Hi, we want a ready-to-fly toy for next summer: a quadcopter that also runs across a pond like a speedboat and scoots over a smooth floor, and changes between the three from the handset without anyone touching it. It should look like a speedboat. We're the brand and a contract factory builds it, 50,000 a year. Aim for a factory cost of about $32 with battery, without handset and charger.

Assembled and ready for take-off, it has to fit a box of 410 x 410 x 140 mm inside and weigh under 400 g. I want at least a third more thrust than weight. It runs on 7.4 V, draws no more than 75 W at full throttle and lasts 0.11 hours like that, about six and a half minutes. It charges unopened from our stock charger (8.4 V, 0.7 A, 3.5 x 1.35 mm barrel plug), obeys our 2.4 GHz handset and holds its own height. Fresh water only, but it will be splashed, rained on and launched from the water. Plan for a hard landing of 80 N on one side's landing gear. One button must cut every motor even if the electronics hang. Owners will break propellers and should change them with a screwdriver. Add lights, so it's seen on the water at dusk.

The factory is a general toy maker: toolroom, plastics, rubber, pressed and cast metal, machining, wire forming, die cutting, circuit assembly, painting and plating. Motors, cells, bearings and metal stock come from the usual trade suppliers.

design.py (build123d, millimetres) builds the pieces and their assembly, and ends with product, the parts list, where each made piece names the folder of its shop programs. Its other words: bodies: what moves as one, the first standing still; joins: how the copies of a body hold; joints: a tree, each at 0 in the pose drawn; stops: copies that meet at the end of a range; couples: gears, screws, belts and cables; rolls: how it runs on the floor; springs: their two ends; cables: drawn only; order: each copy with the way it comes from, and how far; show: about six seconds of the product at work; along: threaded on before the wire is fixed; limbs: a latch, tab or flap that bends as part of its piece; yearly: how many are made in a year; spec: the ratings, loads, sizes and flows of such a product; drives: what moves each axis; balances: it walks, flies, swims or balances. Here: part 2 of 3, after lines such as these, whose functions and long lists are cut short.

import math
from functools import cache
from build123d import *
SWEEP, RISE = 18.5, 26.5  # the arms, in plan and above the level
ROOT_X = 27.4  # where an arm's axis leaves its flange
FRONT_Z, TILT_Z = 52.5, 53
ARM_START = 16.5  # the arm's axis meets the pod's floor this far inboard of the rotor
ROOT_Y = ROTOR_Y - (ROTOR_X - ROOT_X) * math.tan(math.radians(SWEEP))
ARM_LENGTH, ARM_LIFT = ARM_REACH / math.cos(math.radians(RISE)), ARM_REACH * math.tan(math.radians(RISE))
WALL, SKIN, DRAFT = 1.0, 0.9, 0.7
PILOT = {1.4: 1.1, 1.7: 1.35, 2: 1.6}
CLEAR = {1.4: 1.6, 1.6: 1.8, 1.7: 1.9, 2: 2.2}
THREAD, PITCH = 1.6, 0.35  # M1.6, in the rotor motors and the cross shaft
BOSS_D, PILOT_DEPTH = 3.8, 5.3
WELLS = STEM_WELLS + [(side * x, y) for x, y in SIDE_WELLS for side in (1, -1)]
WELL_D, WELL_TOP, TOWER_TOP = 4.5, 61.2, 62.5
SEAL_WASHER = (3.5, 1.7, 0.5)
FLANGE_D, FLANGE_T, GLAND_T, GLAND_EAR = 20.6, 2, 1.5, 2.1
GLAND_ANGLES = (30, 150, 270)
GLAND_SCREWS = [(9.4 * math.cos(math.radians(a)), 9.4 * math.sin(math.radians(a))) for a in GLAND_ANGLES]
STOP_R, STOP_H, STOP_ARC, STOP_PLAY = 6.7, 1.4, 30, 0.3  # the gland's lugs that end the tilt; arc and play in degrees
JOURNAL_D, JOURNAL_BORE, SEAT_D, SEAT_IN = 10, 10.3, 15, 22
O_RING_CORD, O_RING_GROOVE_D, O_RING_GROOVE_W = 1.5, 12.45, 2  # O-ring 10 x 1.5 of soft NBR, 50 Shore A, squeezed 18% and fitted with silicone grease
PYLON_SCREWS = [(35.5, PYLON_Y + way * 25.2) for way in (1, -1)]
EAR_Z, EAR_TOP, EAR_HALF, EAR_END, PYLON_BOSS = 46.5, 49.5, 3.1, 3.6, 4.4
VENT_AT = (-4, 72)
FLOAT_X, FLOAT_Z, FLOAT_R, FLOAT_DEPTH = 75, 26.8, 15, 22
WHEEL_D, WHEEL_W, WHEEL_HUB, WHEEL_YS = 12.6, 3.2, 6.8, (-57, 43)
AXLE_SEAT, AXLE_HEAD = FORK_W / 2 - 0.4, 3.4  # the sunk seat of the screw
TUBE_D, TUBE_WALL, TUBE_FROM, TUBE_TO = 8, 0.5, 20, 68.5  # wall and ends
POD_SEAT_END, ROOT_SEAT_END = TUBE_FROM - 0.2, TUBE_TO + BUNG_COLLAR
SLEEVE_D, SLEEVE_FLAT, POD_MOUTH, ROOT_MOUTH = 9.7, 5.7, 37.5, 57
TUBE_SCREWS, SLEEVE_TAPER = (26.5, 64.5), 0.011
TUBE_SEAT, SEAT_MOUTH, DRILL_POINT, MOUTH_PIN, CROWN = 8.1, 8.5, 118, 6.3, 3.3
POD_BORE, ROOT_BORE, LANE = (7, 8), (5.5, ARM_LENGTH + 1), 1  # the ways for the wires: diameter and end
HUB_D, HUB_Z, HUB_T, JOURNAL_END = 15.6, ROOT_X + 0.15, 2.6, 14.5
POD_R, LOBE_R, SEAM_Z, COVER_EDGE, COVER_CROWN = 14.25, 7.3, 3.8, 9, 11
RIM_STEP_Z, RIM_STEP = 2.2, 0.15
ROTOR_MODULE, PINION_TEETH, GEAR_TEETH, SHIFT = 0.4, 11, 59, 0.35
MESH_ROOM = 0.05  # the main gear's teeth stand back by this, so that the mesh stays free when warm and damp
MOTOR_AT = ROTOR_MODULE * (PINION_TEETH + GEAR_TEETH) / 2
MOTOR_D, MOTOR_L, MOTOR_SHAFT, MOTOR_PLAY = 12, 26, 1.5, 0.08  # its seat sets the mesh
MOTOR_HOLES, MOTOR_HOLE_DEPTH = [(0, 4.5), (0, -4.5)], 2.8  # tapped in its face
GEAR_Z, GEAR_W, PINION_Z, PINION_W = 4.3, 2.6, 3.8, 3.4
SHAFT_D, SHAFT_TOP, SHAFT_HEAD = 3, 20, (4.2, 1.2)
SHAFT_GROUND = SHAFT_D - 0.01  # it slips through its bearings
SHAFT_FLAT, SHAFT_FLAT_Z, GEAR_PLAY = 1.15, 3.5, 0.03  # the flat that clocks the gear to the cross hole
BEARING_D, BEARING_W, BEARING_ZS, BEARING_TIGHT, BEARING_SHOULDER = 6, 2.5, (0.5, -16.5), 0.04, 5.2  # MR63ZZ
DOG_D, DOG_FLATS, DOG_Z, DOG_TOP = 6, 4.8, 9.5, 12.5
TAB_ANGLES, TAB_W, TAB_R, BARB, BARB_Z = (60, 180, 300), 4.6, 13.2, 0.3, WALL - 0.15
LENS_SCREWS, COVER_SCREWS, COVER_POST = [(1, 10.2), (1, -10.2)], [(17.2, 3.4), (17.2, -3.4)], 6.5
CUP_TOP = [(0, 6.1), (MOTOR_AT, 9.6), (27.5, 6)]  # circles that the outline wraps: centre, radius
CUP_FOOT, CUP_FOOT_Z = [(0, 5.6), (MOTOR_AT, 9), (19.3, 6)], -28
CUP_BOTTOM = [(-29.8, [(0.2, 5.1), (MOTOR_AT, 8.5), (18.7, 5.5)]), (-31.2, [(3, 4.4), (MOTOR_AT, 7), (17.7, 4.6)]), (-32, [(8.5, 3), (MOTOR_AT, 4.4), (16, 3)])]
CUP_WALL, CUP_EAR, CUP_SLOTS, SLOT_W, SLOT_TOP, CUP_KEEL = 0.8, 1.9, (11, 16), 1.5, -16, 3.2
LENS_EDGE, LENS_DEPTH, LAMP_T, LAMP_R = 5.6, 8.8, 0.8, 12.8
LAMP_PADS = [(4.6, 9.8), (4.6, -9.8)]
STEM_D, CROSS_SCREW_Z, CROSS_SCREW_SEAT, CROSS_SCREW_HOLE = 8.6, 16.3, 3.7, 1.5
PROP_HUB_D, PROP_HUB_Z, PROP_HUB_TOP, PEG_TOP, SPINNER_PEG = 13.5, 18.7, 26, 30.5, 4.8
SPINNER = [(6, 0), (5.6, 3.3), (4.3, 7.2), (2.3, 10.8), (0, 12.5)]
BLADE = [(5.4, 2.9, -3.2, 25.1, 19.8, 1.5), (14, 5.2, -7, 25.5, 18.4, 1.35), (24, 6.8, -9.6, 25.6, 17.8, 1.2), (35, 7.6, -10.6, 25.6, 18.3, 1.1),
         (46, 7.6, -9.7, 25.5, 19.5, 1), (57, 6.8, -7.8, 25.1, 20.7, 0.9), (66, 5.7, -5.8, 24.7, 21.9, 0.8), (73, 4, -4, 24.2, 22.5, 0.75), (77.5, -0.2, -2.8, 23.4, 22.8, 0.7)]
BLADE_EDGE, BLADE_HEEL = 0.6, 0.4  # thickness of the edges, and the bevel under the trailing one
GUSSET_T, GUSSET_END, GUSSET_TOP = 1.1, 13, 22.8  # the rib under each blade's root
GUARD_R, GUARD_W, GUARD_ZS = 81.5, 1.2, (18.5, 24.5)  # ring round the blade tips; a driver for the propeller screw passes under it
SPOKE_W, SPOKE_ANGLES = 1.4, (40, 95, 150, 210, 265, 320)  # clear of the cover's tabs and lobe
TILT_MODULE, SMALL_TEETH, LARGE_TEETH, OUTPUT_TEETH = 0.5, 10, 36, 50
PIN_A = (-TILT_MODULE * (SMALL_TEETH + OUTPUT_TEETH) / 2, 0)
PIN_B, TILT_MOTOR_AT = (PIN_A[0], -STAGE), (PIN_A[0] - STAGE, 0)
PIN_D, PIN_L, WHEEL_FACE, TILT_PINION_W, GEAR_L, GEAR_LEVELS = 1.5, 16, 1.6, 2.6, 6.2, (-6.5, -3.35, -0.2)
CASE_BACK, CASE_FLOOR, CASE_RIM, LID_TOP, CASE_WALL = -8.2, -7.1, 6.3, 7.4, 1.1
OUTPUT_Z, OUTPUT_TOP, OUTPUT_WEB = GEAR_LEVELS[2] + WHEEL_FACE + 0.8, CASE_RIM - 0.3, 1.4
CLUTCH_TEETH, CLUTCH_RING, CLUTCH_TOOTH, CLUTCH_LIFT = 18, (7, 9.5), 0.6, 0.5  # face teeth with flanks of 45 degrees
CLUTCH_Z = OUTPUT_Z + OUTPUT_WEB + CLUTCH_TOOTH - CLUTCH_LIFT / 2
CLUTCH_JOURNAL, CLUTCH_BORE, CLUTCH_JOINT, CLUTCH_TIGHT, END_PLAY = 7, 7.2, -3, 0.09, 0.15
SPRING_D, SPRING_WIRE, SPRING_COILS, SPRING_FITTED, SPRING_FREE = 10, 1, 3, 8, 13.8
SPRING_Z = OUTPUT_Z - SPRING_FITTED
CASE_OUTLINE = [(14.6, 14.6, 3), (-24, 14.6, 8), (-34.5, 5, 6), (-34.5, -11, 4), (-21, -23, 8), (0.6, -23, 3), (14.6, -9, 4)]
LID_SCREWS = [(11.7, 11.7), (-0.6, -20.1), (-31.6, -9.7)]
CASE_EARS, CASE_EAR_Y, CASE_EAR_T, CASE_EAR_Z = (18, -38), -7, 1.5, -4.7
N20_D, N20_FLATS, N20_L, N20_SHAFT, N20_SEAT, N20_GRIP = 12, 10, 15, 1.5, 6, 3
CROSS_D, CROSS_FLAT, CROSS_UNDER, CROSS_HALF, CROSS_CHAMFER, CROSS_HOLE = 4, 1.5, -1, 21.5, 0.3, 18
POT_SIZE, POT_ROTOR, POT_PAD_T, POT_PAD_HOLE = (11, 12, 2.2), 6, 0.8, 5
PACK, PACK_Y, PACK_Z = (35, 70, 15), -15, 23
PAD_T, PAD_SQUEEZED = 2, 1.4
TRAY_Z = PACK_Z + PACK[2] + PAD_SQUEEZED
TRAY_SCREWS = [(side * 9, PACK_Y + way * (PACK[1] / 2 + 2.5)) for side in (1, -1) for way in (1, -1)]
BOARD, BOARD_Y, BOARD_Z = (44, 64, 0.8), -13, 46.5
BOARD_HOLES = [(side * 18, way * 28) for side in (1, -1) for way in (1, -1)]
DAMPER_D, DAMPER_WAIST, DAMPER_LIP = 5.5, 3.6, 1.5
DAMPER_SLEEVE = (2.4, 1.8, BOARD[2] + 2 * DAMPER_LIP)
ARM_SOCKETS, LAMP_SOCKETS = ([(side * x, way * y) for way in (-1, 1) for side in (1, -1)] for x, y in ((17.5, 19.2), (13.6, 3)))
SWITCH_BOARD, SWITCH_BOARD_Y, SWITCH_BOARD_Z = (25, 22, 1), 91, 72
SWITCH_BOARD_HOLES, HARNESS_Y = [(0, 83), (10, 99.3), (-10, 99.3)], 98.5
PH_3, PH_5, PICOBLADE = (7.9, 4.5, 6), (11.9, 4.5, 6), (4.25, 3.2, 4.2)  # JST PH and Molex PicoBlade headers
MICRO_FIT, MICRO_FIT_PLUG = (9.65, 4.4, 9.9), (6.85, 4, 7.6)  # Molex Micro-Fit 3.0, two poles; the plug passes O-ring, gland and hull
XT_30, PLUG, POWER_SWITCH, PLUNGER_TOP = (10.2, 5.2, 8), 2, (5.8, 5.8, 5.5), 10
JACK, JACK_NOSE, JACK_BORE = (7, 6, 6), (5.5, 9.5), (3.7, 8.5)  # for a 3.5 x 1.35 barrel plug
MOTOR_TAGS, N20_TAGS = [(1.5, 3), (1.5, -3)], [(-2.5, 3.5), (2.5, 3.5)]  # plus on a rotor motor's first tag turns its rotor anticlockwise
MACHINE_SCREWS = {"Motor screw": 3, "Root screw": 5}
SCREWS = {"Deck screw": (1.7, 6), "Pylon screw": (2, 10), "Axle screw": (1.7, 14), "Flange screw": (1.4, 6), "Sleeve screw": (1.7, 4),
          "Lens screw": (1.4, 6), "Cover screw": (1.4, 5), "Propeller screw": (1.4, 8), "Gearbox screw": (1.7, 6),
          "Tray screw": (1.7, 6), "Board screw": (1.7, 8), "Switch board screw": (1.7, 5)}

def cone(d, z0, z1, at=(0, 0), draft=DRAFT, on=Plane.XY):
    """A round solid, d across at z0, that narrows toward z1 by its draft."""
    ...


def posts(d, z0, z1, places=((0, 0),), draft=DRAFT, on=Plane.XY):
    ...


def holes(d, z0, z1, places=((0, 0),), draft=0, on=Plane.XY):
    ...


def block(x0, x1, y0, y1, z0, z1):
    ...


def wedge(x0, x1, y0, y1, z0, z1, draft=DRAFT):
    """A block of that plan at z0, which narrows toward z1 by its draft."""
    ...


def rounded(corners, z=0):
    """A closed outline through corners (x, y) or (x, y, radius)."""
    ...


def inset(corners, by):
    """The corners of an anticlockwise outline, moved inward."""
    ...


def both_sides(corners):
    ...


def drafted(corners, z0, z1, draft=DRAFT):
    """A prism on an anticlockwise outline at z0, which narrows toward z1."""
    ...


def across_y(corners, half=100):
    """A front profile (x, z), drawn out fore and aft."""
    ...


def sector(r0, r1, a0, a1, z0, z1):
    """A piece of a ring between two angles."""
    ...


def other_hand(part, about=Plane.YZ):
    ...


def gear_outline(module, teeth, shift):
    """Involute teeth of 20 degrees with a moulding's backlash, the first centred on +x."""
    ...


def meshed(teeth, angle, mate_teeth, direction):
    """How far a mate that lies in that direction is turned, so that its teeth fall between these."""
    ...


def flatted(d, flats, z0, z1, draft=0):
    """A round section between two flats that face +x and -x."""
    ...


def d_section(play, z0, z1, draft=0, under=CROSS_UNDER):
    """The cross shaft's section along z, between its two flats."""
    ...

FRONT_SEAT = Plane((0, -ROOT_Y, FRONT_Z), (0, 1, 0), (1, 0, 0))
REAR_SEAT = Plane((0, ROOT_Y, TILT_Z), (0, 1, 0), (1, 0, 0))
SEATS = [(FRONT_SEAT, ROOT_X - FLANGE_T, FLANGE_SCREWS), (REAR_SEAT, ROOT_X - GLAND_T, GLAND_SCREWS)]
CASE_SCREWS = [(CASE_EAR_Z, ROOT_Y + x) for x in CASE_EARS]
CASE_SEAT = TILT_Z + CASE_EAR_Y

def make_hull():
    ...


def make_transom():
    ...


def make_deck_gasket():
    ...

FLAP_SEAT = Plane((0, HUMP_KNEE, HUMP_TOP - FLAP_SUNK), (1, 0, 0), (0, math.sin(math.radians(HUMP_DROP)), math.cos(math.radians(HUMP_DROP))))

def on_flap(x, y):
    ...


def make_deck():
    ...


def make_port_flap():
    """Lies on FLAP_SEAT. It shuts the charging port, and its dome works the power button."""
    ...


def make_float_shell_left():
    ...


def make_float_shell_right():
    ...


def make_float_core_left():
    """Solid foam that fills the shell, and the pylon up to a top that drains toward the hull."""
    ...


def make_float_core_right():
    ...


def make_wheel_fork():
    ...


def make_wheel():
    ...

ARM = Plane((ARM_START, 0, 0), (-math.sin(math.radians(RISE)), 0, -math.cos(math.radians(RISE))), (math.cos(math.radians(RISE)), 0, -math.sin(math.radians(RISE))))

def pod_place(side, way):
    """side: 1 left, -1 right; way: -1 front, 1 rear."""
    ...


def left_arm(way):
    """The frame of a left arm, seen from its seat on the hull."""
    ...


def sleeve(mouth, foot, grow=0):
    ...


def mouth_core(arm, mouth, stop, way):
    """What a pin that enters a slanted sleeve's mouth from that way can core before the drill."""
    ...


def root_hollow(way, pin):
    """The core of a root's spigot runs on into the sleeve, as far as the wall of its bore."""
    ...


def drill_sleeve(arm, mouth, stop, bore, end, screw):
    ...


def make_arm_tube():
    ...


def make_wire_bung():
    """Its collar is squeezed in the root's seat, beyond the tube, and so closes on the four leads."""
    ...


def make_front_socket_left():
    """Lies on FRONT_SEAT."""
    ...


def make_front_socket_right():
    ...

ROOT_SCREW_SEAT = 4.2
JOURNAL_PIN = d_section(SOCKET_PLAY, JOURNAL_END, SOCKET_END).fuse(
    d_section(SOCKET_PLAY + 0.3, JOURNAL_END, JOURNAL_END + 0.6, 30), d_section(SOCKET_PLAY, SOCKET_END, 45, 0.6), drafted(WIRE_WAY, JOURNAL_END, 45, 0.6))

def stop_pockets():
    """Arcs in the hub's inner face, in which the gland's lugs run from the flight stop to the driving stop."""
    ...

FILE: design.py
def rear_root_blank():
    with BuildPart() as root:
        add(left_arm(1) * sleeve(ROOT_MOUTH, ARM_LENGTH + 5))
        split(bisect_by=Plane.XY.offset(HUB_Z + HUB_T - 1))
        posts(HUB_D, HUB_Z, HUB_Z + HUB_T, draft=2)
        # journal, socket of the cross shaft, and a flat for its screw
        posts(JOURNAL_D + 0.06, HUB_Z, JOURNAL_END, draft=0.6)
        chamfer(root.faces().sort_by(Axis.Z)[0].edges(), 0.4)
        add([root_hollow(1, JOURNAL_PIN), mouth_core(left_arm(1), ROOT_MOUTH, TUBE_TO, (0, 0, 1))], mode=Mode.SUBTRACT)
        add([wedge(-4, 4, ROOT_SCREW_SEAT - 0.04, 6, JOURNAL_END, CROSS_HOLE + 2), *stop_pockets()], mode=Mode.SUBTRACT)
    return root.part


def make_rear_root_left():
    """Lies on REAR_SEAT. Its screw draws the cross shaft's flat against the socket, so that both arms and the shaft are one beam."""
    with BuildPart() as root:
        add(rear_root_blank())
        drill_sleeve(left_arm(1), ROOT_MOUTH, ROOT_SEAT_END, *ROOT_BORE, TUBE_SCREWS[1])
        holes(CLEAR[THREAD], 0, -JOURNAL_D, [(0, CROSS_HOLE)], on=Plane.XZ)
    return root.part


def make_rear_root_right():
    return other_hand(make_rear_root_left(), Plane.XY)


def make_gland_ring():
    with BuildPart() as gland:
        with BuildSketch() as plan:
            Circle(SEAT_D / 2 + 0.8)
            with Locations(*GLAND_SCREWS):
                Circle(GLAND_EAR)
            fillet(plan.vertices().filter_by(lambda v: abs(math.hypot(v.X, v.Y) - SEAT_D / 2 - 0.8) < 0.01 and abs(v.Y) > 0.1), 2.5)
        extrude(amount=GLAND_T)
        add([sector(JOURNAL_D / 2, STOP_R, a - STOP_ARC / 2, a + STOP_ARC / 2, GLAND_T, GLAND_T + STOP_H) for a in GLAND_ANGLES])
        holes(JOURNAL_BORE, 0, GLAND_T + STOP_H)
        holes(CLEAR[1.4], 0, GLAND_T, GLAND_SCREWS)
    return gland.part


# ---------------------------------------------------------------- pods

def belt(circles, z, shrink=0):
    """An outline that wraps circles (centre on x, radius)."""
    circles = [(x, r - shrink) for x, r in circles]
    at = lambda c, a, side: Vector(c[0] + c[1] * math.cos(a), side * c[1] * math.sin(a), z)
    (nose, waist, tail), (a, b) = circles, (math.acos((p[1] - q[1]) / (q[0] - p[0])) for p, q in zip(circles, circles[1:]))
    flank = lambda s: [Edge.make_line(at(nose, a, s), at(waist, a, s)), Edge.make_three_point_arc(at(waist, a, s), at(waist, (a + b) / 2, s), at(waist, b, s)), Edge.make_line(at(waist, b, s), at(tail, b, s))]
    return Wire([Edge.make_three_point_arc(at(nose, a, -1), at(nose, math.pi, 1), at(nose, a, 1)), *flank(1), Edge.make_three_point_arc(at(tail, b, 1), at(tail, 0, 1), at(tail, b, -1)), *flank(-1)[::-1]])


def cup_body(wall):
    """The motor cup before its top is cut, or the room a wall inside it."""
    top = [(x + (u - x) / CUP_FOOT_Z, r + (q - r) / CUP_FOOT_Z) for (x, r), (u, q) in zip(CUP_TOP, CUP_FOOT)]
    bottom = [belt(circles, z + wall * up, wall * inward) for (z, circles), (up, inward) in zip(CUP_BOTTOM, ((0.5, 0.9), (0.9, 0.5), (1, 0.2)))]
    foot = belt(CUP_FOOT, CUP_FOOT_Z + 0.1 * wall, wall)
    return Solid.make_loft([foot, belt(top, 1 + wall, wall)], ruled=True).fuse(Solid.make_loft([foot, *bottom]))


def slope_z(x):
    """The level of the arm's axis."""
    return (ARM_START - x) * math.tan(math.radians(RISE))


LID_DROP, LID_END = 1.1, 26.5
LID_KNEE = ARM_START - LID_DROP / math.tan(math.radians(RISE))


def pod_plan(shrink, z0, z1, draft=0):
    return cone(2 * (POD_R - shrink), z0, z1, draft=draft).fuse(cone(2 * (LOBE_R - shrink), z0, z1, (MOTOR_AT, 0), draft))


def at_tabs(r0, r1, width, z0, z1):
    """Pieces of a ring, one at each of the cover's tabs."""
    piece = (cone(2 * r1, z0, z1, draft=0) - cone(2 * r0, z0, z1, draft=0)) & block(0, 20, -width / 2, width / 2, z0, z1)
    return [Rot(0, 0, a) * piece for a in TAB_ANGLES]


WIRE_WINDOW, SIDE_CORE, SIDE_CORE_ZS = (22.2, 27.2, -2.1, 2.1), 4.2, (-12, -4.2)
TUBE_OD, SOCKET_DEPTH, SEAT_L = 8.1, 9, 3  # of the bearing tube, of the motor's socket, and of a seat without draft


def pod_cores():
    """The wire window from below, and a way that a slide cores through bearing tube and motor socket into the sleeve."""
    under_crown = ARM.location * block(-CROWN, 40, -20, 20, -40, 60)
    side = Plane.YZ.location * wedge(-SIDE_CORE / 2, SIDE_CORE / 2, *SIDE_CORE_ZS, -TUBE_OD, 48, 0.6)
    return wedge(*WIRE_WINDOW, -14, 3, 1) & under_crown, side & under_crown


def pod_frame_blank():
    motor, (upper, lower) = [(MOTOR_AT, 0)], BEARING_ZS
    with BuildPart() as frame:
        add(pod_plan(0, 0, RIM_STEP_Z))
        add(pod_plan(RIM_STEP, RIM_STEP_Z, SEAM_Z))
        # the motor's socket is deep only where it carries the sleeve, and leaves the rest of the can in the cup's air
        flank = [(0, 0), (0, SIDE_CORE_ZS[1]), (MOTOR_AT - 4, SIDE_CORE_ZS[1]), (MOTOR_AT + 3, -SOCKET_DEPTH), (30, -SOCKET_DEPTH), (30, 0)]
        add(cone(2 * LOBE_R, 0, -SOCKET_DEPTH, motor[0]) & across_y(flank))
        # the lid of the motor cup slopes down along the sleeve
        lid = across_y([(8, 0), (LID_KNEE, 0), (LID_END, slope_z(LID_END) - LID_DROP), (LID_END, slope_z(LID_END)), (ARM_START - WALL / math.tan(math.radians(RISE)), WALL), (8, WALL)])
        add(lid & Solid.extrude(Face(belt([*CUP_TOP[:2], (CUP_TOP[2][0] - 1.5, CUP_TOP[2][1])], -10)), (0, 0, 12)))
        add(ARM.location * sleeve(POD_MOUTH, 1) - cone(2 * LOBE_R - 1, -10, 10, motor[0], 0) - block(0, 30, -9, 9, SEAM_Z - 0.6, 10))
        # gear chamber, with the catches for the cover's tabs
        add(pod_plan(WALL, WALL, SEAM_Z), mode=Mode.SUBTRACT)
        add(at_tabs(TAB_R - 0.9, POD_R - 0.5, TAB_W + 2, WALL, SEAM_Z))
        add(at_tabs(TAB_R - 0.05, POD_R + 1, TAB_W + 0.3, 0, SEAM_Z), mode=Mode.SUBTRACT)
        add(at_tabs(TAB_R - BARB - 0.1, POD_R, TAB_W + 0.3, 0, WALL), mode=Mode.SUBTRACT)
        # posts of the cover, bearing tube and motor socket
        posts(3.1, WALL, COVER_POST, COVER_SCREWS)
        add(pod_plan(0.5, WALL, SEAM_Z) & block(COVER_SCREWS[0][0], 30, -9, 9, WALL, SEAM_Z) - cone(8, 0, 9, motor[0], 0))
        holes(PILOT[1.4], COVER_POST, WALL, COVER_SCREWS)
        posts(TUBE_OD + 0.3, 0, lower)
        posts(TUBE_OD, WALL, upper + BEARING_W)
        add(wedge(3, MOTOR_AT - 6.3, -0.55, 0.55, 0, SIDE_CORE_ZS[1]))
        holes(BEARING_SHOULDER, upper, SIDE_CORE_ZS[1] - 1, draft=1)
        holes(BEARING_SHOULDER, lower, SIDE_CORE_ZS[0] + 1, draft=1)
        holes(BEARING_D - BEARING_TIGHT, upper, upper + BEARING_W)
        holes(BEARING_D - BEARING_TIGHT, lower, lower + BEARING_W)
        holes(MOTOR_D + MOTOR_PLAY, 0, -SEAT_L, motor)
        holes(MOTOR_D + MOTOR_PLAY, -SEAT_L, -SOCKET_DEPTH, motor, -0.6)
        holes(MOTOR_D + 0.9, -SOCKET_DEPTH, 0.5 - SOCKET_DEPTH, motor, 35)
        holes(5.7, 0, WALL, motor)
        holes(CLEAR[THREAD], 0, WALL, [(MOTOR_AT + x, y) for x, y in MOTOR_HOLES])
        holes(CLEAR[1.4], 0, WALL, LENS_SCREWS)
        add([*pod_cores(), mouth_core(ARM.location, POD_MOUTH, TUBE_FROM, (1, 0, 0))], mode=Mode.SUBTRACT)
    return frame.part


def make_pod_frame():
    with BuildPart() as frame:
        add(pod_frame_blank())
        drill_sleeve(ARM.location, POD_MOUTH, POD_SEAT_END, *POD_BORE, TUBE_SCREWS[0])
    return frame.part


COVER_SEAT = COVER_POST + 0.9


def cover_form(wall):
    roof = min(wall, SKIN)
    with BuildPart() as part:
        with BuildSketch(Plane.XZ):
            add(Face(rounded([(0, SEAM_Z), (POD_R - wall, SEAM_Z), (POD_R - wall - 0.1, COVER_EDGE - roof, 0.8 - 0.5 * wall), (5, COVER_CROWN - roof, 10), (0, COVER_CROWN - roof)])))
        revolve(axis=Axis.Z)
        lobe = cone(2 * (LOBE_R - wall), SEAM_Z, COVER_EDGE + 0.4 - wall, (MOTOR_AT, 0), 1)
        add(lobe.fillet(0.8 - 0.5 * wall, lobe.faces().sort_by(Axis.Z)[-1].edges()))
    return part.part


def cover_windows():
    """One over each barb."""
    top = COVER_CROWN + 1
    window = (cone(2 * TAB_R, BARB_Z, top, draft=-0.6) - cone(20, BARB_Z, top)) & wedge(0, 20, -TAB_W / 2, TAB_W / 2, BARB_Z, top, -DRAFT)
    return [Rot(0, 0, a) * window for a in TAB_ANGLES]


def tip_guard():
    """A ring round the blade tips, on spokes that pass under the blades."""
    (z0, z1), inner = GUARD_ZS, GUARD_R - GUARD_W
    lean = (z1 - z0) * math.tan(math.radians(DRAFT))
    ring = Solid.revolve(Plane.XZ * Face(rounded([(inner, z0), (GUARD_R, z0), (GUARD_R - lean, z1, 0.4), (inner + lean, z1, 0.4)])), 360, Axis.Z)
    side = across_y([(POD_R - 0.6, SEAM_Z + 0.6), (GUARD_R - 0.6, z0 + 0.2), (GUARD_R - 0.6, z0 + 2.2), (POD_R - 0.6, COVER_EDGE - 1)], 5)
    spoke = side & wedge(0, 90, -SPOKE_W / 2, SPOKE_W / 2, SEAM_Z, z1)
    return [ring, *(Rot(0, 0, a) * spoke for a in SPOKE_ANGLES)]


def make_gear_cover():
    """It carries the guard of its rotor."""
    with BuildPart() as cover:
        add(cover_form(0))
        add(tip_guard())
        add(cover_form(POD_R - TAB_R), mode=Mode.SUBTRACT)
        holes(STEM_D + 1.4, SEAM_Z, COVER_CROWN + 1)
        for angle in TAB_ANGLES:
            hook = [(TAB_R, SEAM_Z), (TAB_R, BARB_Z), (TAB_R - BARB - 0.05, BARB_Z), (TAB_R - BARB - 0.05, BARB_Z - 0.25), (TAB_R + 0.1, 0.05), (POD_R - 0.1, 0.05), (POD_R, SEAM_Z)]
            tab = Solid.revolve(Plane.XZ.rotated((0, 0, -20)) * Face(rounded(hook)), 40, Axis.Z) & wedge(0, 20, 0.1 - TAB_W / 2, TAB_W / 2 - 0.1, SEAM_Z, 0, 6)
            add(Rot(0, 0, angle) * tab)
        add(cover_windows(), mode=Mode.SUBTRACT)
        # sunk screws and vents over the pinion
        pads = cone(2 * LOBE_R - 1, 0, 12, (MOTOR_AT, 0), 0) - cone(5.9, 0, COVER_SEAT, (MOTOR_AT, 0), 0)
        add([cone(4.6, COVER_POST, COVER_EDGE, at, 0) & pads for at in COVER_SCREWS])
        holes(3, COVER_SEAT, COVER_CROWN, COVER_SCREWS)
        holes(CLEAR[1.4], COVER_POST, COVER_SEAT, COVER_SCREWS)
        holes(1.6, COVER_POST, COVER_CROWN, [(MOTOR_AT + 0.8, 0), (MOTOR_AT + 4.7, 0)])
    return cover.part


def cup_mouth():
    """What shapes the cup's rim: the frame's lid, the sleeve, and a notch for the lamp's leads."""
    return [across_y([(-10, 0), (LID_KNEE, 0), (LID_END, slope_z(LID_END) - LID_DROP), (31, -15), (40, -15), (40, 5), (-10, 5)]),
            ARM.location * sleeve(POD_MOUTH, 1, 0.15) & block(LID_END - 3, 40, -9, 9, -20, 5),
            block(LAMP_PADS[0][0] - 0.8, LAMP_PADS[0][0] + 2.8, -10, 10, -1.6, 1)]


@cache
def cup_outside():
    with BuildPart() as part:
        add(cup_body(0))
        for x, y in LENS_SCREWS:  # ears inside the lens
            (a, b), r = sorted((math.copysign(5.5, y), y + math.copysign(CUP_EAR, y))), CUP_EAR - 0.1
            add(drafted([(x - CUP_EAR, a, r * (y < 0)), (x + CUP_EAR, a, r * (y < 0)), (x + CUP_EAR, b, r * (y > 0)), (x - CUP_EAR, b, r * (y > 0))], 0, -WALL, 0))
        holes(CLEAR[1.4], 0, -WALL, LENS_SCREWS)
        add(cup_mouth(), mode=Mode.SUBTRACT)
        slot = lambda x: across_y([(x - SLOT_W / 2 - 0.15, -40), (x + SLOT_W / 2 + 0.15, -40), (x + SLOT_W / 2 - 0.1, SLOT_TOP, 0.6), (x - SLOT_W / 2 + 0.1, SLOT_TOP, 0.6)], 12) - block(0, 30, -CUP_KEEL, CUP_KEEL, -41, 0)
        add([slot(x) for x in CUP_SLOTS], mode=Mode.SUBTRACT)
    return part.part


def cup_room():
    """A post on its floor keeps the rotor shaft up while the propeller is off."""
    return cup_body(CUP_WALL) - cone(1.8, BEARING_ZS[1] - SHAFT_HEAD[1] - 0.4, CUP_BOTTOM[-1][0], draft=-1)


def make_motor_cup():
    with BuildPart() as cup:
        add(cup_outside())
        add(cup_room(), mode=Mode.SUBTRACT)
    return cup.part


LAMP_Z = -WALL - LAMP_T


def lens_form(wall):
    with BuildPart() as part:
        with BuildSketch(Plane.XZ):
            add(Face(rounded([(0, 0), (0, wall - LENS_DEPTH), (5, wall - LENS_DEPTH), (POD_R - 0.1 - wall, 0.9 * wall - LENS_EDGE - 0.6, 2.2 - wall), (POD_R - wall, 0)])))
        revolve(axis=Axis.Z)
    return part.part


def make_lens():
    with BuildPart() as lens:
        add(lens_form(0))
        add(lens_form(CUP_WALL), mode=Mode.SUBTRACT)
        add([cone(3.2, LAMP_Z, -LENS_DEPTH, at) & lens_form(0.4) for at in LENS_SCREWS])
        add(Solid.extrude(Face(belt(CUP_TOP, -12, -0.15)), (0, 0, 13)), mode=Mode.SUBTRACT)
        add(block(MOTOR_AT - 4, 20, -12, 12, -12, 1), mode=Mode.SUBTRACT)
        holes(PILOT[1.4], LAMP_Z, -5.7, LENS_SCREWS)
        holes(2.6, -LENS_DEPTH + 0.8, -6.7, LENS_SCREWS, 25)
    return lens.part


def make_lamp_board():
    with BuildPart() as board:
        with BuildSketch() as plan:
            Circle(LAMP_R)
            add(Face(belt(CUP_TOP, 0, -0.4)), mode=Mode.SUBTRACT)
            split(bisect_by=Plane.YZ.offset(6.2), keep=Keep.BOTTOM)
        extrude(amount=LAMP_T)
        holes(CLEAR[1.4], 0, LAMP_T, LENS_SCREWS)
    return board.part


def make_rotor_pinion():
    with BuildPart() as pinion:
        extrude(gear_outline(ROTOR_MODULE, PINION_TEETH, SHIFT), amount=PINION_W, dir=(0, 0, 1))
        holes(MOTOR_SHAFT - 0.05, 0, PINION_W)
    return pinion.part


def shaft_section(play, z0, z1):
    """The rotor shaft's section, with its flat toward +x."""
    return cone(SHAFT_D + 2 * play, z0, z1, draft=0) - block(SHAFT_FLAT + play, SHAFT_D, -SHAFT_D, SHAFT_D, SHAFT_FLAT_Z + 10 * play, z1)


def make_main_gear():
    """It slips onto the shaft's flat, and the propeller holds it down."""
    foot = BEARING_ZS[0] + BEARING_W + 0.1
    top = GEAR_Z + GEAR_W
    with BuildPart() as gear:
        extrude(Pos(0, 0, GEAR_Z) * gear_outline(ROTOR_MODULE, GEAR_TEETH, -SHIFT - MESH_ROOM / ROTOR_MODULE), amount=GEAR_W, dir=(0, 0, 1))
        holes(20, top, top - 0.8, draft=3)
        holes(20, GEAR_Z, GEAR_Z + 0.8, draft=3)
        with PolarLocations(6.6, 6):
            holes(4.5, GEAR_Z, top)
        posts(DOG_D + 0.6, GEAR_Z, DOG_Z)
        posts(4.7, foot, GEAR_Z, draft=-35)
        add(flatted(DOG_D, DOG_FLATS, DOG_Z, DOG_TOP))
        add(shaft_section(GEAR_PLAY / 2, 0, DOG_TOP), mode=Mode.SUBTRACT)
        holes(SHAFT_D + 0.5, foot, foot + 0.5, draft=30)
    return gear.part


def make_rotor_shaft():
    (head_d, head_t), r = SHAFT_HEAD, SHAFT_GROUND / 2
    with BuildPart() as shaft:
        with BuildSketch(Plane.XZ):
            foot = BEARING_ZS[1]
            add(Face(rounded([(0, foot - head_t), (head_d / 2, foot - head_t, 0.3), (head_d / 2, foot), (r, foot), (r, SHAFT_TOP - 0.5), (r - 0.3, SHAFT_TOP), (0, SHAFT_TOP)])))
        revolve(axis=Axis.Z)
        add(block(SHAFT_FLAT, SHAFT_D, -SHAFT_D, SHAFT_D, SHAFT_FLAT_Z, SHAFT_TOP), mode=Mode.SUBTRACT)
        holes(CROSS_SCREW_HOLE, -SHAFT_D, SHAFT_D, [(0, CROSS_SCREW_Z)], on=Plane.YZ)
    return shaft.part


def camber(row, share):
    """A point of a blade's middle surface, from the trailing edge (0) to the leading edge (1)."""
    r, lead, trail, high, low, _ = row
    return Vector(r, trail + (lead - trail) * share, low + (high - low) * share + 0.16 * (lead - trail) * share * (1 - share))


def blade():
    sections, shares = [], (0, 0.2, 0.45, 0.7, 0.88, 1)
    for row in BLADE:
        steep = math.hypot(1, (row[3] - row[4]) / (row[1] - row[2]))
        half = lambda s: Vector(0, 0, steep * (BLADE_EDGE + (row[5] - BLADE_EDGE) * math.sin(math.pi * s ** 1.4) ** 0.8 * (0 < s < 1)) / 2)
        back, face = ([camber(row, s) + half(s) * way for s in shares] for way in (1, -1))
        tail, face[0] = camber(row, 0), camber(row, min(BLADE_HEEL / (row[1] - row[2]), 0.07)) - half(0)
        edges = [Edge.make_line(*ends) for ends in ((back[-1], face[-1]), (face[0], tail), (tail, back[0]))]
        sections.append(Wire([Edge.make_spline(back, parameters=shares), edges[0], Edge.make_spline(face, parameters=shares), *edges[1:]]))
    return Solid.make_loft(sections)


def blade_gusset():
    foot = PROP_HUB_D / 2 - 0.3
    side = across_y([(foot, PROP_HUB_Z + 0.2), (GUSSET_END, GUSSET_TOP - 0.3), (GUSSET_END, GUSSET_TOP), (foot, GUSSET_TOP)], 5)
    return side & wedge(0, 20, -GUSSET_T / 2, GUSSET_T / 2, GUSSET_TOP, PROP_HUB_Z, 2)


def make_propeller_ccw():
    with BuildPart() as prop:
        posts(PROP_HUB_D + 0.1, PROP_HUB_Z, PROP_HUB_TOP)
        with PolarLocations(0, 3):
            add(blade().fuse(blade_gusset()))
        holes(PROP_HUB_D - 2, PROP_HUB_Z, PROP_HUB_TOP - 1.3, draft=1)
        posts(STEM_D + 0.3, PROP_HUB_TOP - 1, DOG_Z)
        # ribbed peg for the spinner, bore, socket for the gear's flats
        posts(SPINNER_PEG - 0.3, PROP_HUB_TOP, PEG_TOP)
        with PolarLocations(SPINNER_PEG / 2 - 0.5, 6):
            posts(1, PROP_HUB_TOP, PEG_TOP)
        holes(SHAFT_D + 0.01, SHAFT_TOP + 0.5, DOG_Z, draft=-0.6)
        holes(2, PEG_TOP, SHAFT_TOP + 2, draft=1)
        add(flatted(DOG_D + 0.15, DOG_FLATS + 0.15, DOG_Z, DOG_TOP + 0.2, DRAFT), mode=Mode.SUBTRACT)
        cross = [(0, CROSS_SCREW_Z)]
        holes(3, CROSS_SCREW_SEAT, STEM_D, cross, on=Plane.YZ)
        holes(CROSS_SCREW_HOLE, 0, STEM_D, cross, on=Plane.YZ)
        holes(PILOT[1.4], 0, -STEM_D, cross, on=Plane.YZ)
    return prop.part


def make_propeller_cw():
    return other_hand(make_propeller_ccw(), Plane.XZ)

def make_spinner():
    with BuildPart() as spinner:
        with BuildSketch(Plane.XZ):
            with BuildLine():
                Spline(SPINNER, tangents=[(-0.03, 1), (-1, 0)], tangent_scalars=(1, 0.8))
                Polyline(SPINNER[-1], (0, 0), SPINNER[0])
            make_face()
        revolve(axis=Axis.Z)
        with PolarLocations(4.7, 3, 60):
            holes(2.4, 2.4, SPINNER[-1][1], draft=-1)
        # seat on the propeller's peg, and a core above it
        holes(SPINNER_PEG - 0.1, 0, PEG_TOP - PROP_HUB_TOP + 0.5, draft=DRAFT)
        holes(SPINNER_PEG - 0.4, PEG_TOP - PROP_HUB_TOP + 0.5, 10, draft=14)
    return spinner.part


# ---------------------------------------------------------------- tilt gearbox

def boss_cores():
    return [cone(2.8, CASE_BACK, CASE_RIM - PILOT_DEPTH - 1.2, at, 1) for at in LID_SCREWS]


def make_tilt_case():
    with BuildPart() as case:
        add(drafted(CASE_OUTLINE, CASE_RIM, CASE_BACK))
        add(drafted(inset(CASE_OUTLINE, CASE_WALL), CASE_RIM, CASE_FLOOR), mode=Mode.SUBTRACT)
        add([cone(5.2, CASE_FLOOR, CASE_RIM, at) & drafted(inset(CASE_OUTLINE, 0.4), CASE_RIM, CASE_BACK) for at in LID_SCREWS])
        holes(PILOT[1.7] + 0.05, CASE_RIM, CASE_RIM - PILOT_DEPTH, LID_SCREWS, 0.6)
        add(boss_cores(), mode=Mode.SUBTRACT)
        posts(3.8, CASE_FLOOR, GEAR_LEVELS[0] - 0.05, [PIN_A])
        posts(3.8, CASE_FLOOR, GEAR_LEVELS[1] - 0.05, [PIN_B])
        posts(3.8, CASE_BACK, CASE_BACK - 1.2, [PIN_A, PIN_B])
        holes(PIN_D - 0.02, CASE_BACK, 0, [PIN_A, PIN_B])
        holes(PIN_D - 0.02, GEAR_LEVELS[0] + 0.5, 0, [PIN_B], -1)
        holes(CLUTCH_BORE, CASE_BACK, CASE_FLOOR)
        with Locations(TILT_MOTOR_AT):  # socket of the motor
            add(drafted([(a * (N20_FLATS / 2 + 1.3), b * (N20_D / 2 + 1.3), 4.5) for a, b in ((-1, -1), (1, -1), (1, 1), (-1, 1))], CASE_BACK, CASE_BACK - N20_SEAT))
            add(flatted(N20_D - 0.08, N20_FLATS - 0.08, CASE_BACK, CASE_BACK - N20_GRIP), mode=Mode.SUBTRACT)
            add(flatted(N20_D - 0.08, N20_FLATS - 0.08, CASE_BACK - N20_GRIP, CASE_BACK - N20_SEAT, -0.6), mode=Mode.SUBTRACT)
            holes(6.6, CASE_BACK, CASE_FLOOR)
        for x in CASE_EARS:  # feet
            a, b = sorted((x + math.copysign(2.8, x), x - math.copysign(4.2, x)))
            add(wedge(a, b, CASE_EAR_Y - 0.1, CASE_EAR_Y + CASE_EAR_T + 0.1, CASE_RIM, CASE_EAR_Z - 2.8, 0.6))
        holes(CLEAR[1.7], 1 - CASE_EAR_Y, -CASE_EAR_Y - CASE_EAR_T - 1, [(x, CASE_EAR_Z) for x in CASE_EARS], on=Plane.XZ)
    return case.part


def make_tilt_lid():
    w, h, t = POT_SIZE
    with BuildPart() as lid:
        add(drafted(CASE_OUTLINE, CASE_RIM, LID_TOP, 2))
        posts(3.8, CASE_RIM, GEAR_LEVELS[1] + GEAR_L + 0.25, [PIN_B])
        posts(3.8, LID_TOP, CASE_BACK + PIN_L + 1.2, [PIN_A, PIN_B])
        holes(PIN_D + 0.1, 0, CASE_BACK + PIN_L + 0.2, [PIN_A, PIN_B])
        # a frame that clocks the potentiometer, and leaves it room to follow the shaft
        add(wedge(-w / 2 - 1.5, w / 2 + 1.5, -h / 2 - 1.5, h / 2 + 1.5, LID_TOP, LID_TOP + t - 0.4) - block(-0.3 - w / 2, w / 2 + 0.3, -0.3 - h / 2, h / 2 + 0.3, LID_TOP, LID_TOP + t))
        holes(CLUTCH_BORE, CASE_RIM, LID_TOP)
        holes(CLEAR[1.7], CASE_RIM, LID_TOP, LID_SCREWS)
    return lid.part


def make_tilt_pinion():
    with BuildPart() as pinion:
        extrude(gear_outline(TILT_MODULE, SMALL_TEETH, SHIFT), amount=TILT_PINION_W, dir=(0, 0, 1))
        holes(N20_SHAFT - 0.05, 0, TILT_PINION_W)
    return pinion.part


def make_tilt_gear():
    with BuildPart() as gear:
        extrude(gear_outline(TILT_MODULE, LARGE_TEETH, -SHIFT), amount=WHEEL_FACE, dir=(0, 0, 1))
        holes(14, WHEEL_FACE, 1, draft=3)
        extrude(Pos(0, 0, 1) * gear_outline(TILT_MODULE, SMALL_TEETH, SHIFT), amount=GEAR_L - 1, dir=(0, 0, 1))
        holes(PIN_D + 0.2, 0, GEAR_L)
    return gear.part


def clutch_teeth(way):
    """A ring of face teeth that point up (1) or down (-1), into the gaps of the other ring."""
    root, tip = CLUTCH_Z - way * (CLUTCH_TOOTH - CLUTCH_LIFT / 2), CLUTCH_Z + way * CLUTCH_LIFT / 2
    half = lambda r, z: r * math.tan(math.radians(90 / CLUTCH_TEETH)) - way * (z - CLUTCH_Z)
    ends = [Wire.make_polygon([(r, side * half(r, z), z) for side, z in ((1, root), (1, tip), (-1, tip), (-1, root))]) for r in CLUTCH_RING]
    tooth = Solid.make_loft(ends, ruled=True)
    return [Rot(0, 0, (k + (way < 0) / 2) * 360 / CLUTCH_TEETH) * tooth for k in range(CLUTCH_TEETH)]


def make_tilt_wheel():
    """It rides on the clutch hub, and is toothed all round, so that it stays in mesh however far the clutch has slipped."""
    with BuildPart() as wheel:
        extrude(Pos(0, 0, OUTPUT_Z) * gear_outline(TILT_MODULE, OUTPUT_TEETH, -SHIFT), amount=OUTPUT_TOP - OUTPUT_Z, dir=(0, 0, 1))
        holes(21, OUTPUT_TOP, OUTPUT_Z + OUTPUT_WEB, draft=3)
        add(clutch_teeth(1))
        holes(CLUTCH_BORE, OUTPUT_Z, OUTPUT_TOP)
    return wheel.part


CLUTCH_FACE = CLUTCH_Z + CLUTCH_TOOTH - CLUTCH_LIFT / 2


def make_clutch_hub():
    """Pressed on the cross shaft's flats, and journalled in the lid."""
    with BuildPart() as hub:
        posts(2 * CLUTCH_RING[1] + 0.8, CLUTCH_FACE, OUTPUT_TOP)
        add(clutch_teeth(-1))
        holes(2 * CLUTCH_RING[1] - 1.6, OUTPUT_TOP, CLUTCH_FACE + 1.2, draft=3)
        posts(CLUTCH_JOURNAL + 2, CLUTCH_FACE, CASE_RIM - END_PLAY)
        posts(CLUTCH_JOURNAL, OUTPUT_TOP, LID_TOP - END_PLAY, draft=0)
        posts(CLUTCH_JOURNAL + 0.04, CLUTCH_FACE, CLUTCH_JOINT)
        add(d_section(-CLUTCH_TIGHT / 2, CLUTCH_JOINT, LID_TOP), mode=Mode.SUBTRACT)
    return hub.part


def make_clutch_collar():
    """Pressed on the cross shaft up to the hub; it seats the spring, and is journalled in the case."""
    with BuildPart() as collar:
        posts(SPRING_D + 0.4, SPRING_Z, CASE_FLOOR + END_PLAY)
        posts(SPRING_D - 2 * SPRING_WIRE - 0.6, SPRING_Z, CLUTCH_JOINT, draft=3)
        posts(CLUTCH_JOURNAL, SPRING_Z, CASE_BACK, draft=0)
        add(d_section(-CLUTCH_TIGHT / 2, CASE_BACK, CLUTCH_JOINT), mode=Mode.SUBTRACT)
    return collar.part


def make_clutch_spring():
    with BuildPart() as spring:
        posts(SPRING_D, 0, SPRING_FITTED, draft=0)
        holes(SPRING_D - 2 * SPRING_WIRE, 0, SPRING_FITTED)
    return spring.part


def make_potentiometer_pad():
    """Foam tape, which keeps the potentiometer from turning and lets it follow the shaft's play."""
    with BuildPart() as pad:
        with BuildSketch():
            RectangleRounded(*POT_SIZE[:2], PAD_CORNER)
            Circle(POT_PAD_HOLE / 2, mode=Mode.SUBTRACT)
        extrude(amount=POT_PAD_T)
    return pad.part


def make_cross_shaft():
    with BuildPart() as shaft:
        Cylinder(CROSS_D / 2, 2 * CROSS_HALF)
        chamfer(shaft.edges().filter_by(GeomType.CIRCLE), CROSS_CHAMFER)
        split(bisect_by=Plane.XZ.offset(-CROSS_FLAT))
        split(bisect_by=Plane.XZ.offset(-CROSS_UNDER), keep=Keep.BOTTOM)
        holes(THREAD, -CROSS_D, CROSS_D, [(0, CROSS_HOLE), (0, -CROSS_HOLE)], on=Plane.XZ)
    return shaft.part


# ---------------------------------------------------------------- battery tray and boards

TRAY_POSTS = [(x, BOARD_Y + y) for x, y in BOARD_HOLES]
TRAY_HALF, TRAY_TOP = 21, TRAY_Z + WALL
TRAY_OUTLINE = both_sides([(13, PACK_Y - 41, 3), (TRAY_HALF, PACK_Y - 30, 5), (TRAY_HALF, PACK_Y + 34, 3), (13, PACK_Y + 41, 3)])


def make_battery_tray():
    with BuildPart() as tray:
        add(drafted(TRAY_OUTLINE, TRAY_Z, TRAY_TOP + 1.5, 2))
        add(drafted(inset(TRAY_OUTLINE, 1.1), TRAY_TOP + 1.5, TRAY_TOP, 2), mode=Mode.SUBTRACT)
        for y in (-26, -3):
            add(drafted(both_sides([(16.5, PACK_Y + y + 3, 3), (16.5, PACK_Y + y + 22, 3)]), TRAY_Z, TRAY_TOP, 0), mode=Mode.SUBTRACT)
        posts(BOSS_D + 0.6, TRAY_TOP, BOARD_Z - DAMPER_LIP, TRAY_POSTS)
        holes(PILOT[1.7], BOARD_Z, TRAY_Z + 0.9, TRAY_POSTS)
        holes(CLEAR[1.7], TRAY_Z, TRAY_TOP, TRAY_SCREWS)
    return tray.part


PAD_SIZE, PAD_CORNER = (PACK[0] - 2, 8), 1.5
PAD_YS = (PACK_Y - 28, PACK_Y + 25)


def make_battery_pad():
    with BuildPart() as pad:
        with BuildSketch():
            RectangleRounded(*PAD_SIZE, PAD_CORNER)
        extrude(amount=PAD_T)
    return pad.part


def make_control_board():
    with BuildPart() as board:
        with BuildSketch():
            RectangleRounded(*BOARD[:2], 3)
        extrude(amount=BOARD[2])
        holes(DAMPER_WAIST, 0, BOARD[2], BOARD_HOLES)
    return board.part


def make_switch_board():
    with BuildPart() as board:
        with BuildSketch():
            RectangleRounded(*SWITCH_BOARD[:2], 2)
        extrude(amount=SWITCH_BOARD[2])
        holes(CLEAR[1.7], 0, SWITCH_BOARD[2], [(x, y - SWITCH_BOARD_Y) for x, y in SWITCH_BOARD_HOLES])
    return board.part


# ---------------------------------------------------------------- bought parts

def make_screw(d, length):
    """Pan-head tapping screw with a cross recess."""
    head_r, head_h = 0.95 * d, 0.83 * d
    with BuildPart() as screw:
        with BuildSketch(Plane.XZ):
            Polygon((0, -length), (0.1 * d, -length), (d / 2, 0.8 * d - length), (d / 2, 0), (head_r, 0), (head_r, 0.48 * d), (0.65 * d, head_h), (0, head_h), align=None)
        revolve(axis=Axis.Z)
        with Locations((0, 0, head_h)):
            Box(1.05 * d, 0.24 * d, 0.9 * d, mode=Mode.SUBTRACT)
            Box(0.24 * d, 1.05 * d, 0.9 * d, mode=Mode.SUBTRACT)
    return screw.part


def make_machine_screw(length):
    """ISO 7045 pan head with a cross recess."""
    r, head_r, head_h = THREAD / 2, THREAD, 1.3
    with BuildPart() as screw:
        with BuildSketch(Plane.XZ):
            Polygon((0, -length), (r - 0.2, -length), (r, 0.2 - length), (r, 0), (head_r, 0), (head_r, 0.58), (1, head_h), (0, head_h), align=None)
        revolve(axis=Axis.Z)
        with Locations((0, 0, head_h)):
            Box(1.7, 0.4, 1.4, mode=Mode.SUBTRACT)
            Box(0.4, 1.7, 1.4, mode=Mode.SUBTRACT)
    return screw.part


def make_ring(outer, inner, height):
    with BuildPart() as ring:
        posts(outer, 0, height, draft=0)
        holes(inner, 0, height)
    return ring.part


def make_rotor_motor():
    with BuildPart() as motor:
        posts(MOTOR_D, 0, -MOTOR_L, draft=0)
        chamfer(motor.edges().filter_by(GeomType.CIRCLE), 0.4)
        posts(4, 0, 0.8, draft=0)
        holes(MOTOR_SHAFT + 0.06, 1, -MOTOR_L + 2)
        holes(THREAD, 0, -MOTOR_HOLE_DEPTH, MOTOR_HOLES)
        add([block(x - 0.75, x + 0.75, y - 0.15, y + 0.15, -MOTOR_L, -MOTOR_L - 1.8) for x, y in MOTOR_TAGS])
    return motor.part


def make_tilt_motor():
    with BuildPart() as motor:
        add(flatted(N20_D, N20_FLATS, -N20_L, 0))
        posts(4, 0, 0.7, draft=0)
        holes(N20_SHAFT + 0.06, 1, -N20_L + 2)
        add([block(x - 0.15, x + 0.15, y - 0.6, y + 0.6, -N20_L, -N20_L - 1.2) for x, y in N20_TAGS])
    return motor.part


def make_pin(d, z0, z1):
    with BuildPart() as pin:
        posts(d, z0, z1, draft=0)
        chamfer(pin.edges().filter_by(GeomType.CIRCLE), 0.12)
    return pin.part


def make_potentiometer():
    w, h, t = POT_SIZE
    with BuildPart() as body:
        Box(w, h, t, align=(Align.CENTER, Align.CENTER, Align.MIN))
        holes(POT_ROTOR + 0.1, 0, t)
        add([block(x - 0.4, x + 0.4, h / 2, h / 2 + 2.5, t - 0.3, t) for x in (-2.5, 0, 2.5)])
    return body.part


def make_potentiometer_rotor():
    with BuildPart() as rotor:
        posts(POT_ROTOR, 0.1, POT_SIZE[2], draft=0)
        add(d_section(0.01, 0, POT_SIZE[2], under=-CROSS_D), mode=Mode.SUBTRACT)
    return rotor.part


def make_o_ring():
    with BuildPart() as ring:
        Torus((JOURNAL_D + O_RING_CORD) / 2, O_RING_CORD / 2)
    return ring.part


def make_damper():
    with BuildPart() as damper:
        posts(DAMPER_D, -DAMPER_LIP, 0, draft=0)
        posts(DAMPER_WAIST, 0, BOARD[2], draft=0)
        posts(DAMPER_D, BOARD[2], BOARD[2] + DAMPER_LIP, draft=0)
        holes(DAMPER_SLEEVE[0], -DAMPER_LIP, BOARD[2] + DAMPER_LIP)
    return damper.part


def make_battery():
    with BuildPart() as pack:
        Box(*PACK, align=(Align.CENTER, Align.CENTER, Align.MIN))
        fillet(pack.edges().filter_by(Axis.Y), 2)
    return pack.part


def make_connector(size, plug):
    """A keyed header, with the plug that stands out of it."""
    w, d, h = size
    with BuildPart() as header:
        Box(w, d, h, align=(Align.CENTER, Align.CENTER, Align.MIN))
        add(block(0.7 - w / 2, w / 2 - 0.7, 0.7 - d / 2, d / 2 - 0.7, h, h + plug))
        add(block(-1, 1, -d / 2, 0, h, h + plug))
    return header.part


def make_arm_connector():
    """A header with its latched plug."""
    (_, d, h), (plug_w, plug_d, plug_h) = MICRO_FIT, MICRO_FIT_PLUG
    with BuildPart() as header:
        Box(*MICRO_FIT, align=(Align.CENTER, Align.CENTER, Align.MIN))
        add(block(-plug_w / 2, plug_w / 2, -plug_d / 2, plug_d / 2, h, h + plug_h))
        add(block(-1.7, 1.7, -d / 2 - 1.4, 0, h - 4, h + plug_h - 2))
    return header.part


def make_charging_socket():
    (nose_d, top), (bore_d, depth) = JACK_NOSE, JACK_BORE
    with BuildPart() as jack:
        Box(*JACK, align=(Align.CENTER, Align.CENTER, Align.MIN))
        posts(nose_d, JACK[2], top, draft=0)
        holes(bore_d, top, top - depth)
        posts(1.3, top - depth, top - 1, draft=0)
    return jack.part


def make_power_switch():
    with BuildPart() as switch:
        Box(*POWER_SWITCH, align=(Align.CENTER, Align.CENTER, Align.MIN))
        add(block(-1.5, 1.5, -1, 1, POWER_SWITCH[2], PLUNGER_TOP))
    return switch.part


def make_vent_membrane():
    with BuildPart() as membrane:
        posts(4.5, 0, -0.3, draft=0)
    return membrane.part


# ---------------------------------------------------------------- the craft

# Each rotor: side, way, the angle of a blade from +x, and its sense seen from above
ROTORS = {"front left": (1, -1, -33.5, -1), "front right": (-1, -1, -29, 1), "rear left": (1, 1, -54, 1), "rear right": (-1, 1, 44, -1)}
PODS = [pod_place(side, way) for side, way, *_ in ROTORS.values()]
ARMS = [pod * ARM.location for pod in PODS]
BLADE_TURNS = [angle - pod.orientation.Z for pod, (*_, angle, _) in zip(PODS, ROTORS.values())]
HUBS = [pod * Rot(0, 0, turn) for pod, turn in zip(PODS, BLADE_TURNS)]
MOTORS = [pod * Pos(MOTOR_AT, 0, 0) for pod in PODS]
PINIONS = [motor * Rot(0, 0, meshed(GEAR_TEETH, turn, PINION_TEETH, 0)) for motor, turn in zip(MOTORS, BLADE_TURNS)]
GEARBOX = REAR_SEAT.location
WHEELS = [Pos(side * FLOAT_X, y, WHEEL_D / 2) * Rot(0, 0, 90 - side * 90) for side in (1, -1) for y in WHEEL_YS]
BOARD_AT, SWITCH_BOARD_AT = Pos(0, BOARD_Y, BOARD_Z), Pos(0, SWITCH_BOARD_Y, SWITCH_BOARD_Z)
ON_BOARD, UPSIDE_DOWN, FACING_X = BOARD_AT * Pos(0, 0, BOARD[2]), Rot(180, 0, 0), Rot(0, 90, 0)
SWITCH_TOP = SWITCH_BOARD_Z + SWITCH_BOARD[2]

# The tilt train, from the output wheel back to the motor: pin, level and angle of each gear
TURN_3 = meshed(OUTPUT_TEETH, 0, SMALL_TEETH, 180)
TURN_2 = meshed(LARGE_TEETH, TURN_3, SMALL_TEETH, 270)
TURN_1 = meshed(LARGE_TEETH, TURN_2, SMALL_TEETH, 90)
TILT_GEARS = [GEARBOX * Pos(*pin, z) * Rot(0, 0, turn) for pin, z, turn in zip((PIN_A, PIN_B, PIN_A), GEAR_LEVELS, (TURN_1, TURN_2, TURN_3))]
TILT_MOTOR = GEARBOX * Pos(*TILT_MOTOR_AT, CASE_BACK)
TILT_PINION = GEARBOX * Pos(*TILT_MOTOR_AT, GEAR_LEVELS[0] - 0.3) * Rot(0, 0, meshed(LARGE_TEETH, TURN_1, SMALL_TEETH, 180))


def on_seat(seat, side, at, x):
    """A place on an arm's seat, with z pointing outboard."""
    return seat.location * Pos(*at, side * x) * Rot(0, 90 - side * 90, 0)


if __name__ == "__main__":
    front_socket, rear_root, propeller = make_front_socket_left(), make_rear_root_left(), make_propeller_ccw()
    float_shell, float_core, propeller_cw = make_float_shell_left(), make_float_core_left(), make_propeller_cw()
    fork, wheel, gland, tube, bung = make_wheel_fork(), make_wheel(), make_gland_ring(), make_arm_tube(), make_wire_bung()
    frame, cover, cup, lens, lamp = make_pod_frame(), make_gear_cover(), make_motor_cup(), make_lens(), make_lamp_board()
    pinion, gear, shaft, spinner, tilt_gear = make_rotor_pinion(), make_main_gear(), make_rotor_shaft(), make_spinner(), make_tilt_gear()
    motor, motor_shaft = make_rotor_motor(), make_pin(MOTOR_SHAFT, 3 - MOTOR_L, PINION_Z + PINION_W)
    outer_ring, inner_ring = make_ring(BEARING_D, 4.84, BEARING_W), make_ring(4.8, SHAFT_D, BEARING_W)
    o_ring, damper, pad, gear_pin = make_o_ring(), make_damper(), make_battery_pad(), make_pin(PIN_D, 0, PIN_L)
    arm_plug, lamp_plug, washer, damper_sleeve = make_arm_connector(), make_connector(PICOBLADE, PLUG), make_ring(*SEAL_WASHER), make_ring(*DAMPER_SLEEVE)
    screws = {name: make_screw(*size) for name, size in SCREWS.items()} | {name: make_machine_screw(length) for name, length in MACHINE_SCREWS.items()}
    assembly = Compound(children=[
        Location() * make_hull(),  # Hull-1
        Location() * make_transom(),  # Transom-1
        Location() * make_deck_gasket(),  # Deck gasket-1
        Location() * make_deck(),  # Deck-1
        FLAP_SEAT.location * make_port_flap(),  # Port flap-1
        FLAP_SEAT.location * Pos(*on_flap(*VENT_AT), -WALL) * make_vent_membrane(),  # Vent membrane-1
        *[Pos(*at, WELL_TOP) * UPSIDE_DOWN * washer for at in WELLS],  # Sealing washer
        *[Pos(*at, WELL_TOP - SEAL_WASHER[2]) * UPSIDE_DOWN * screws["Deck screw"] for at in WELLS],  # Deck screw
        Location() * float_shell,  # Left float shell-1
        Location() * make_float_shell_right(),  # Right float shell-1
        Location() * float_core,  # Left float core-1
        Location() * make_float_core_right(),  # Right float core-1
        *[Pos(side * x, y, EAR_Z) * UPSIDE_DOWN * screws["Pylon screw"] for side in (1, -1) for x, y in PYLON_SCREWS],  # Pylon screw
        *[at * fork for at in WHEELS],  # Wheel fork
        *[at * FACING_X * wheel for at in WHEELS],  # Wheel
        *[at * Pos(AXLE_SEAT, 0, 0) * FACING_X * screws["Axle screw"] for at in WHEELS],  # Axle screw
        FRONT_SEAT.location * front_socket,  # Left front socket-1
        FRONT_SEAT.location * make_front_socket_right(),  # Right front socket-1
        GEARBOX * rear_root,  # Left rear root-1
        GEARBOX * make_rear_root_right(),  # Right rear root-1
        *[on_seat(REAR_SEAT, side, (0, 0), ROOT_X - GLAND_T) * gland for side in (1, -1)],  # Gland ring
        *[on_seat(seat, side, (0, 0), face - O_RING_GROOVE_W / 2) * o_ring for seat, face, _ in SEATS for side in (1, -1)],  # Journal seal
        *[on_seat(seat, side, at, ROOT_X) * screws["Flange screw"] for seat, _, places in SEATS for side in (1, -1) for at in places],  # Flange screw
        *[arm * tube for arm in ARMS],  # Arm tube
        *[arm * Pos(0, 0, TUBE_TO) * bung for arm in ARMS],  # Wire bung
        *[arm * Pos(SLEEVE_FLAT + SLEEVE_TAPER * abs(at - mouth), 0, at) * FACING_X * screws["Sleeve screw"] for arm in ARMS for at, mouth in zip(TUBE_SCREWS, (POD_MOUTH, ROOT_MOUTH))],  # Sleeve screw
        *[pod * frame for pod in PODS],  # Pod frame
        *[pod * cover for pod in PODS],  # Gear cover
        *[pod * cup for pod in PODS],  # Motor cup
        *[pod * lens for pod in PODS],  # Lens
        *[pod * Pos(0, 0, -WALL) * UPSIDE_DOWN * lamp for pod in PODS],  # Lamp board
        *[pod * Pos(*at, WALL) * screws["Lens screw"] for pod in PODS for at in LENS_SCREWS],  # Lens screw
        *[pod * Pos(*at, COVER_SEAT) * screws["Cover screw"] for pod in PODS for at in COVER_SCREWS],  # Cover screw
        *[at * motor for at in MOTORS],  # Rotor motor
        *[motor_at * Pos(*at, WALL) * screws["Motor screw"] for motor_at in MOTORS for at in MOTOR_HOLES],  # Motor screw
        *[at * motor_shaft for at in PINIONS],  # Rotor motor shaft
        *[at * Pos(0, 0, PINION_Z) * pinion for at in PINIONS],  # Rotor pinion
        *[pod * Pos(0, 0, z) * outer_ring for pod in PODS for z in BEARING_ZS],  # Bearing outer ring
        *[pod * Pos(0, 0, z) * inner_ring for pod in PODS for z in BEARING_ZS],  # Bearing inner ring
        *[hub * shaft for hub in HUBS],  # Rotor shaft
        *[hub * gear for hub in HUBS],  # Main gear
        *[hub * propeller_cw for hub in HUBS[::3]],  # Clockwise propeller
        *[hub * propeller for hub in HUBS[1:3]],  # Anticlockwise propeller
        *[hub * Pos(CROSS_SCREW_SEAT, 0, CROSS_SCREW_Z) * FACING_X * screws["Propeller screw"] for hub in HUBS],  # Propeller screw
        *[hub * Pos(0, 0, PROP_HUB_TOP) * spinner for hub in HUBS],  # Spinner
        GEARBOX * make_tilt_case(),  # Tilt case-1
        GEARBOX * make_tilt_lid(),  # Tilt lid-1
        *[GEARBOX * Pos(*at, CASE_BACK) * gear_pin for at in (PIN_A, PIN_B)],  # Gear pin
        *[at * tilt_gear for at in TILT_GEARS],  # Tilt gear
        GEARBOX * make_tilt_wheel(),  # Tilt wheel-1
        GEARBOX * make_clutch_hub(),  # Clutch hub-1
        GEARBOX * make_clutch_collar(),  # Clutch collar-1
        GEARBOX * Pos(0, 0, SPRING_Z) * make_clutch_spring(),  # Clutch spring-1
        GEARBOX * make_cross_shaft(),  # Cross shaft-1
        TILT_MOTOR * make_tilt_motor(),  # Tilt motor-1
        TILT_MOTOR * make_pin(N20_SHAFT, 3 - N20_L, 4),  # Tilt motor shaft-1
        TILT_PINION * make_tilt_pinion(),  # Tilt pinion-1
        GEARBOX * Pos(0, 0, LID_TOP) * make_potentiometer_pad(),  # Potentiometer pad-1
        GEARBOX * Pos(0, 0, LID_TOP + POT_PAD_T) * make_potentiometer(),  # Potentiometer-1
        GEARBOX * Pos(0, 0, LID_TOP + POT_PAD_T) * make_potentiometer_rotor(),  # Potentiometer rotor-1
        *[GEARBOX * Pos(*at, LID_TOP) * screws["Gearbox screw"] for at in LID_SCREWS],  # Gearbox screw
        *[Pos(*at, CASE_SEAT + CASE_EAR_T) * screws["Gearbox screw"] for at in CASE_SCREWS],  # Gearbox screw
        *[Pos(side * CROSS_HOLE, ROOT_Y, TILT_Z + ROOT_SCREW_SEAT) * screws["Root screw"] for side in (1, -1)],  # Root screw
        Pos(0, PACK_Y, PACK_Z) * make_battery(),  # Battery-1
        *[Pos(0, y, TRAY_Z - PAD_T) * pad for y in PAD_YS],  # Battery pad
        Location() * make_battery_tray(),  # Battery tray-1
        *[Pos(*at, TRAY_TOP) * screws["Tray screw"] for at in TRAY_SCREWS],  # Tray screw
        BOARD_AT * make_control_board(),  # Control board-1
        *[BOARD_AT * Pos(*at) * damper for at in BOARD_HOLES],  # Board damper
        *[BOARD_AT * Pos(*at, -DAMPER_LIP) * damper_sleeve for at in BOARD_HOLES],  # Damper sleeve
        *[ON_BOARD * Pos(*at, DAMPER_LIP) * screws["Board screw"] for at in BOARD_HOLES],  # Board screw
        *[ON_BOARD * Pos(x, y) * Rot(0, 0, math.copysign(90, y)) * arm_plug for x, y in ARM_SOCKETS],  # Arm connector
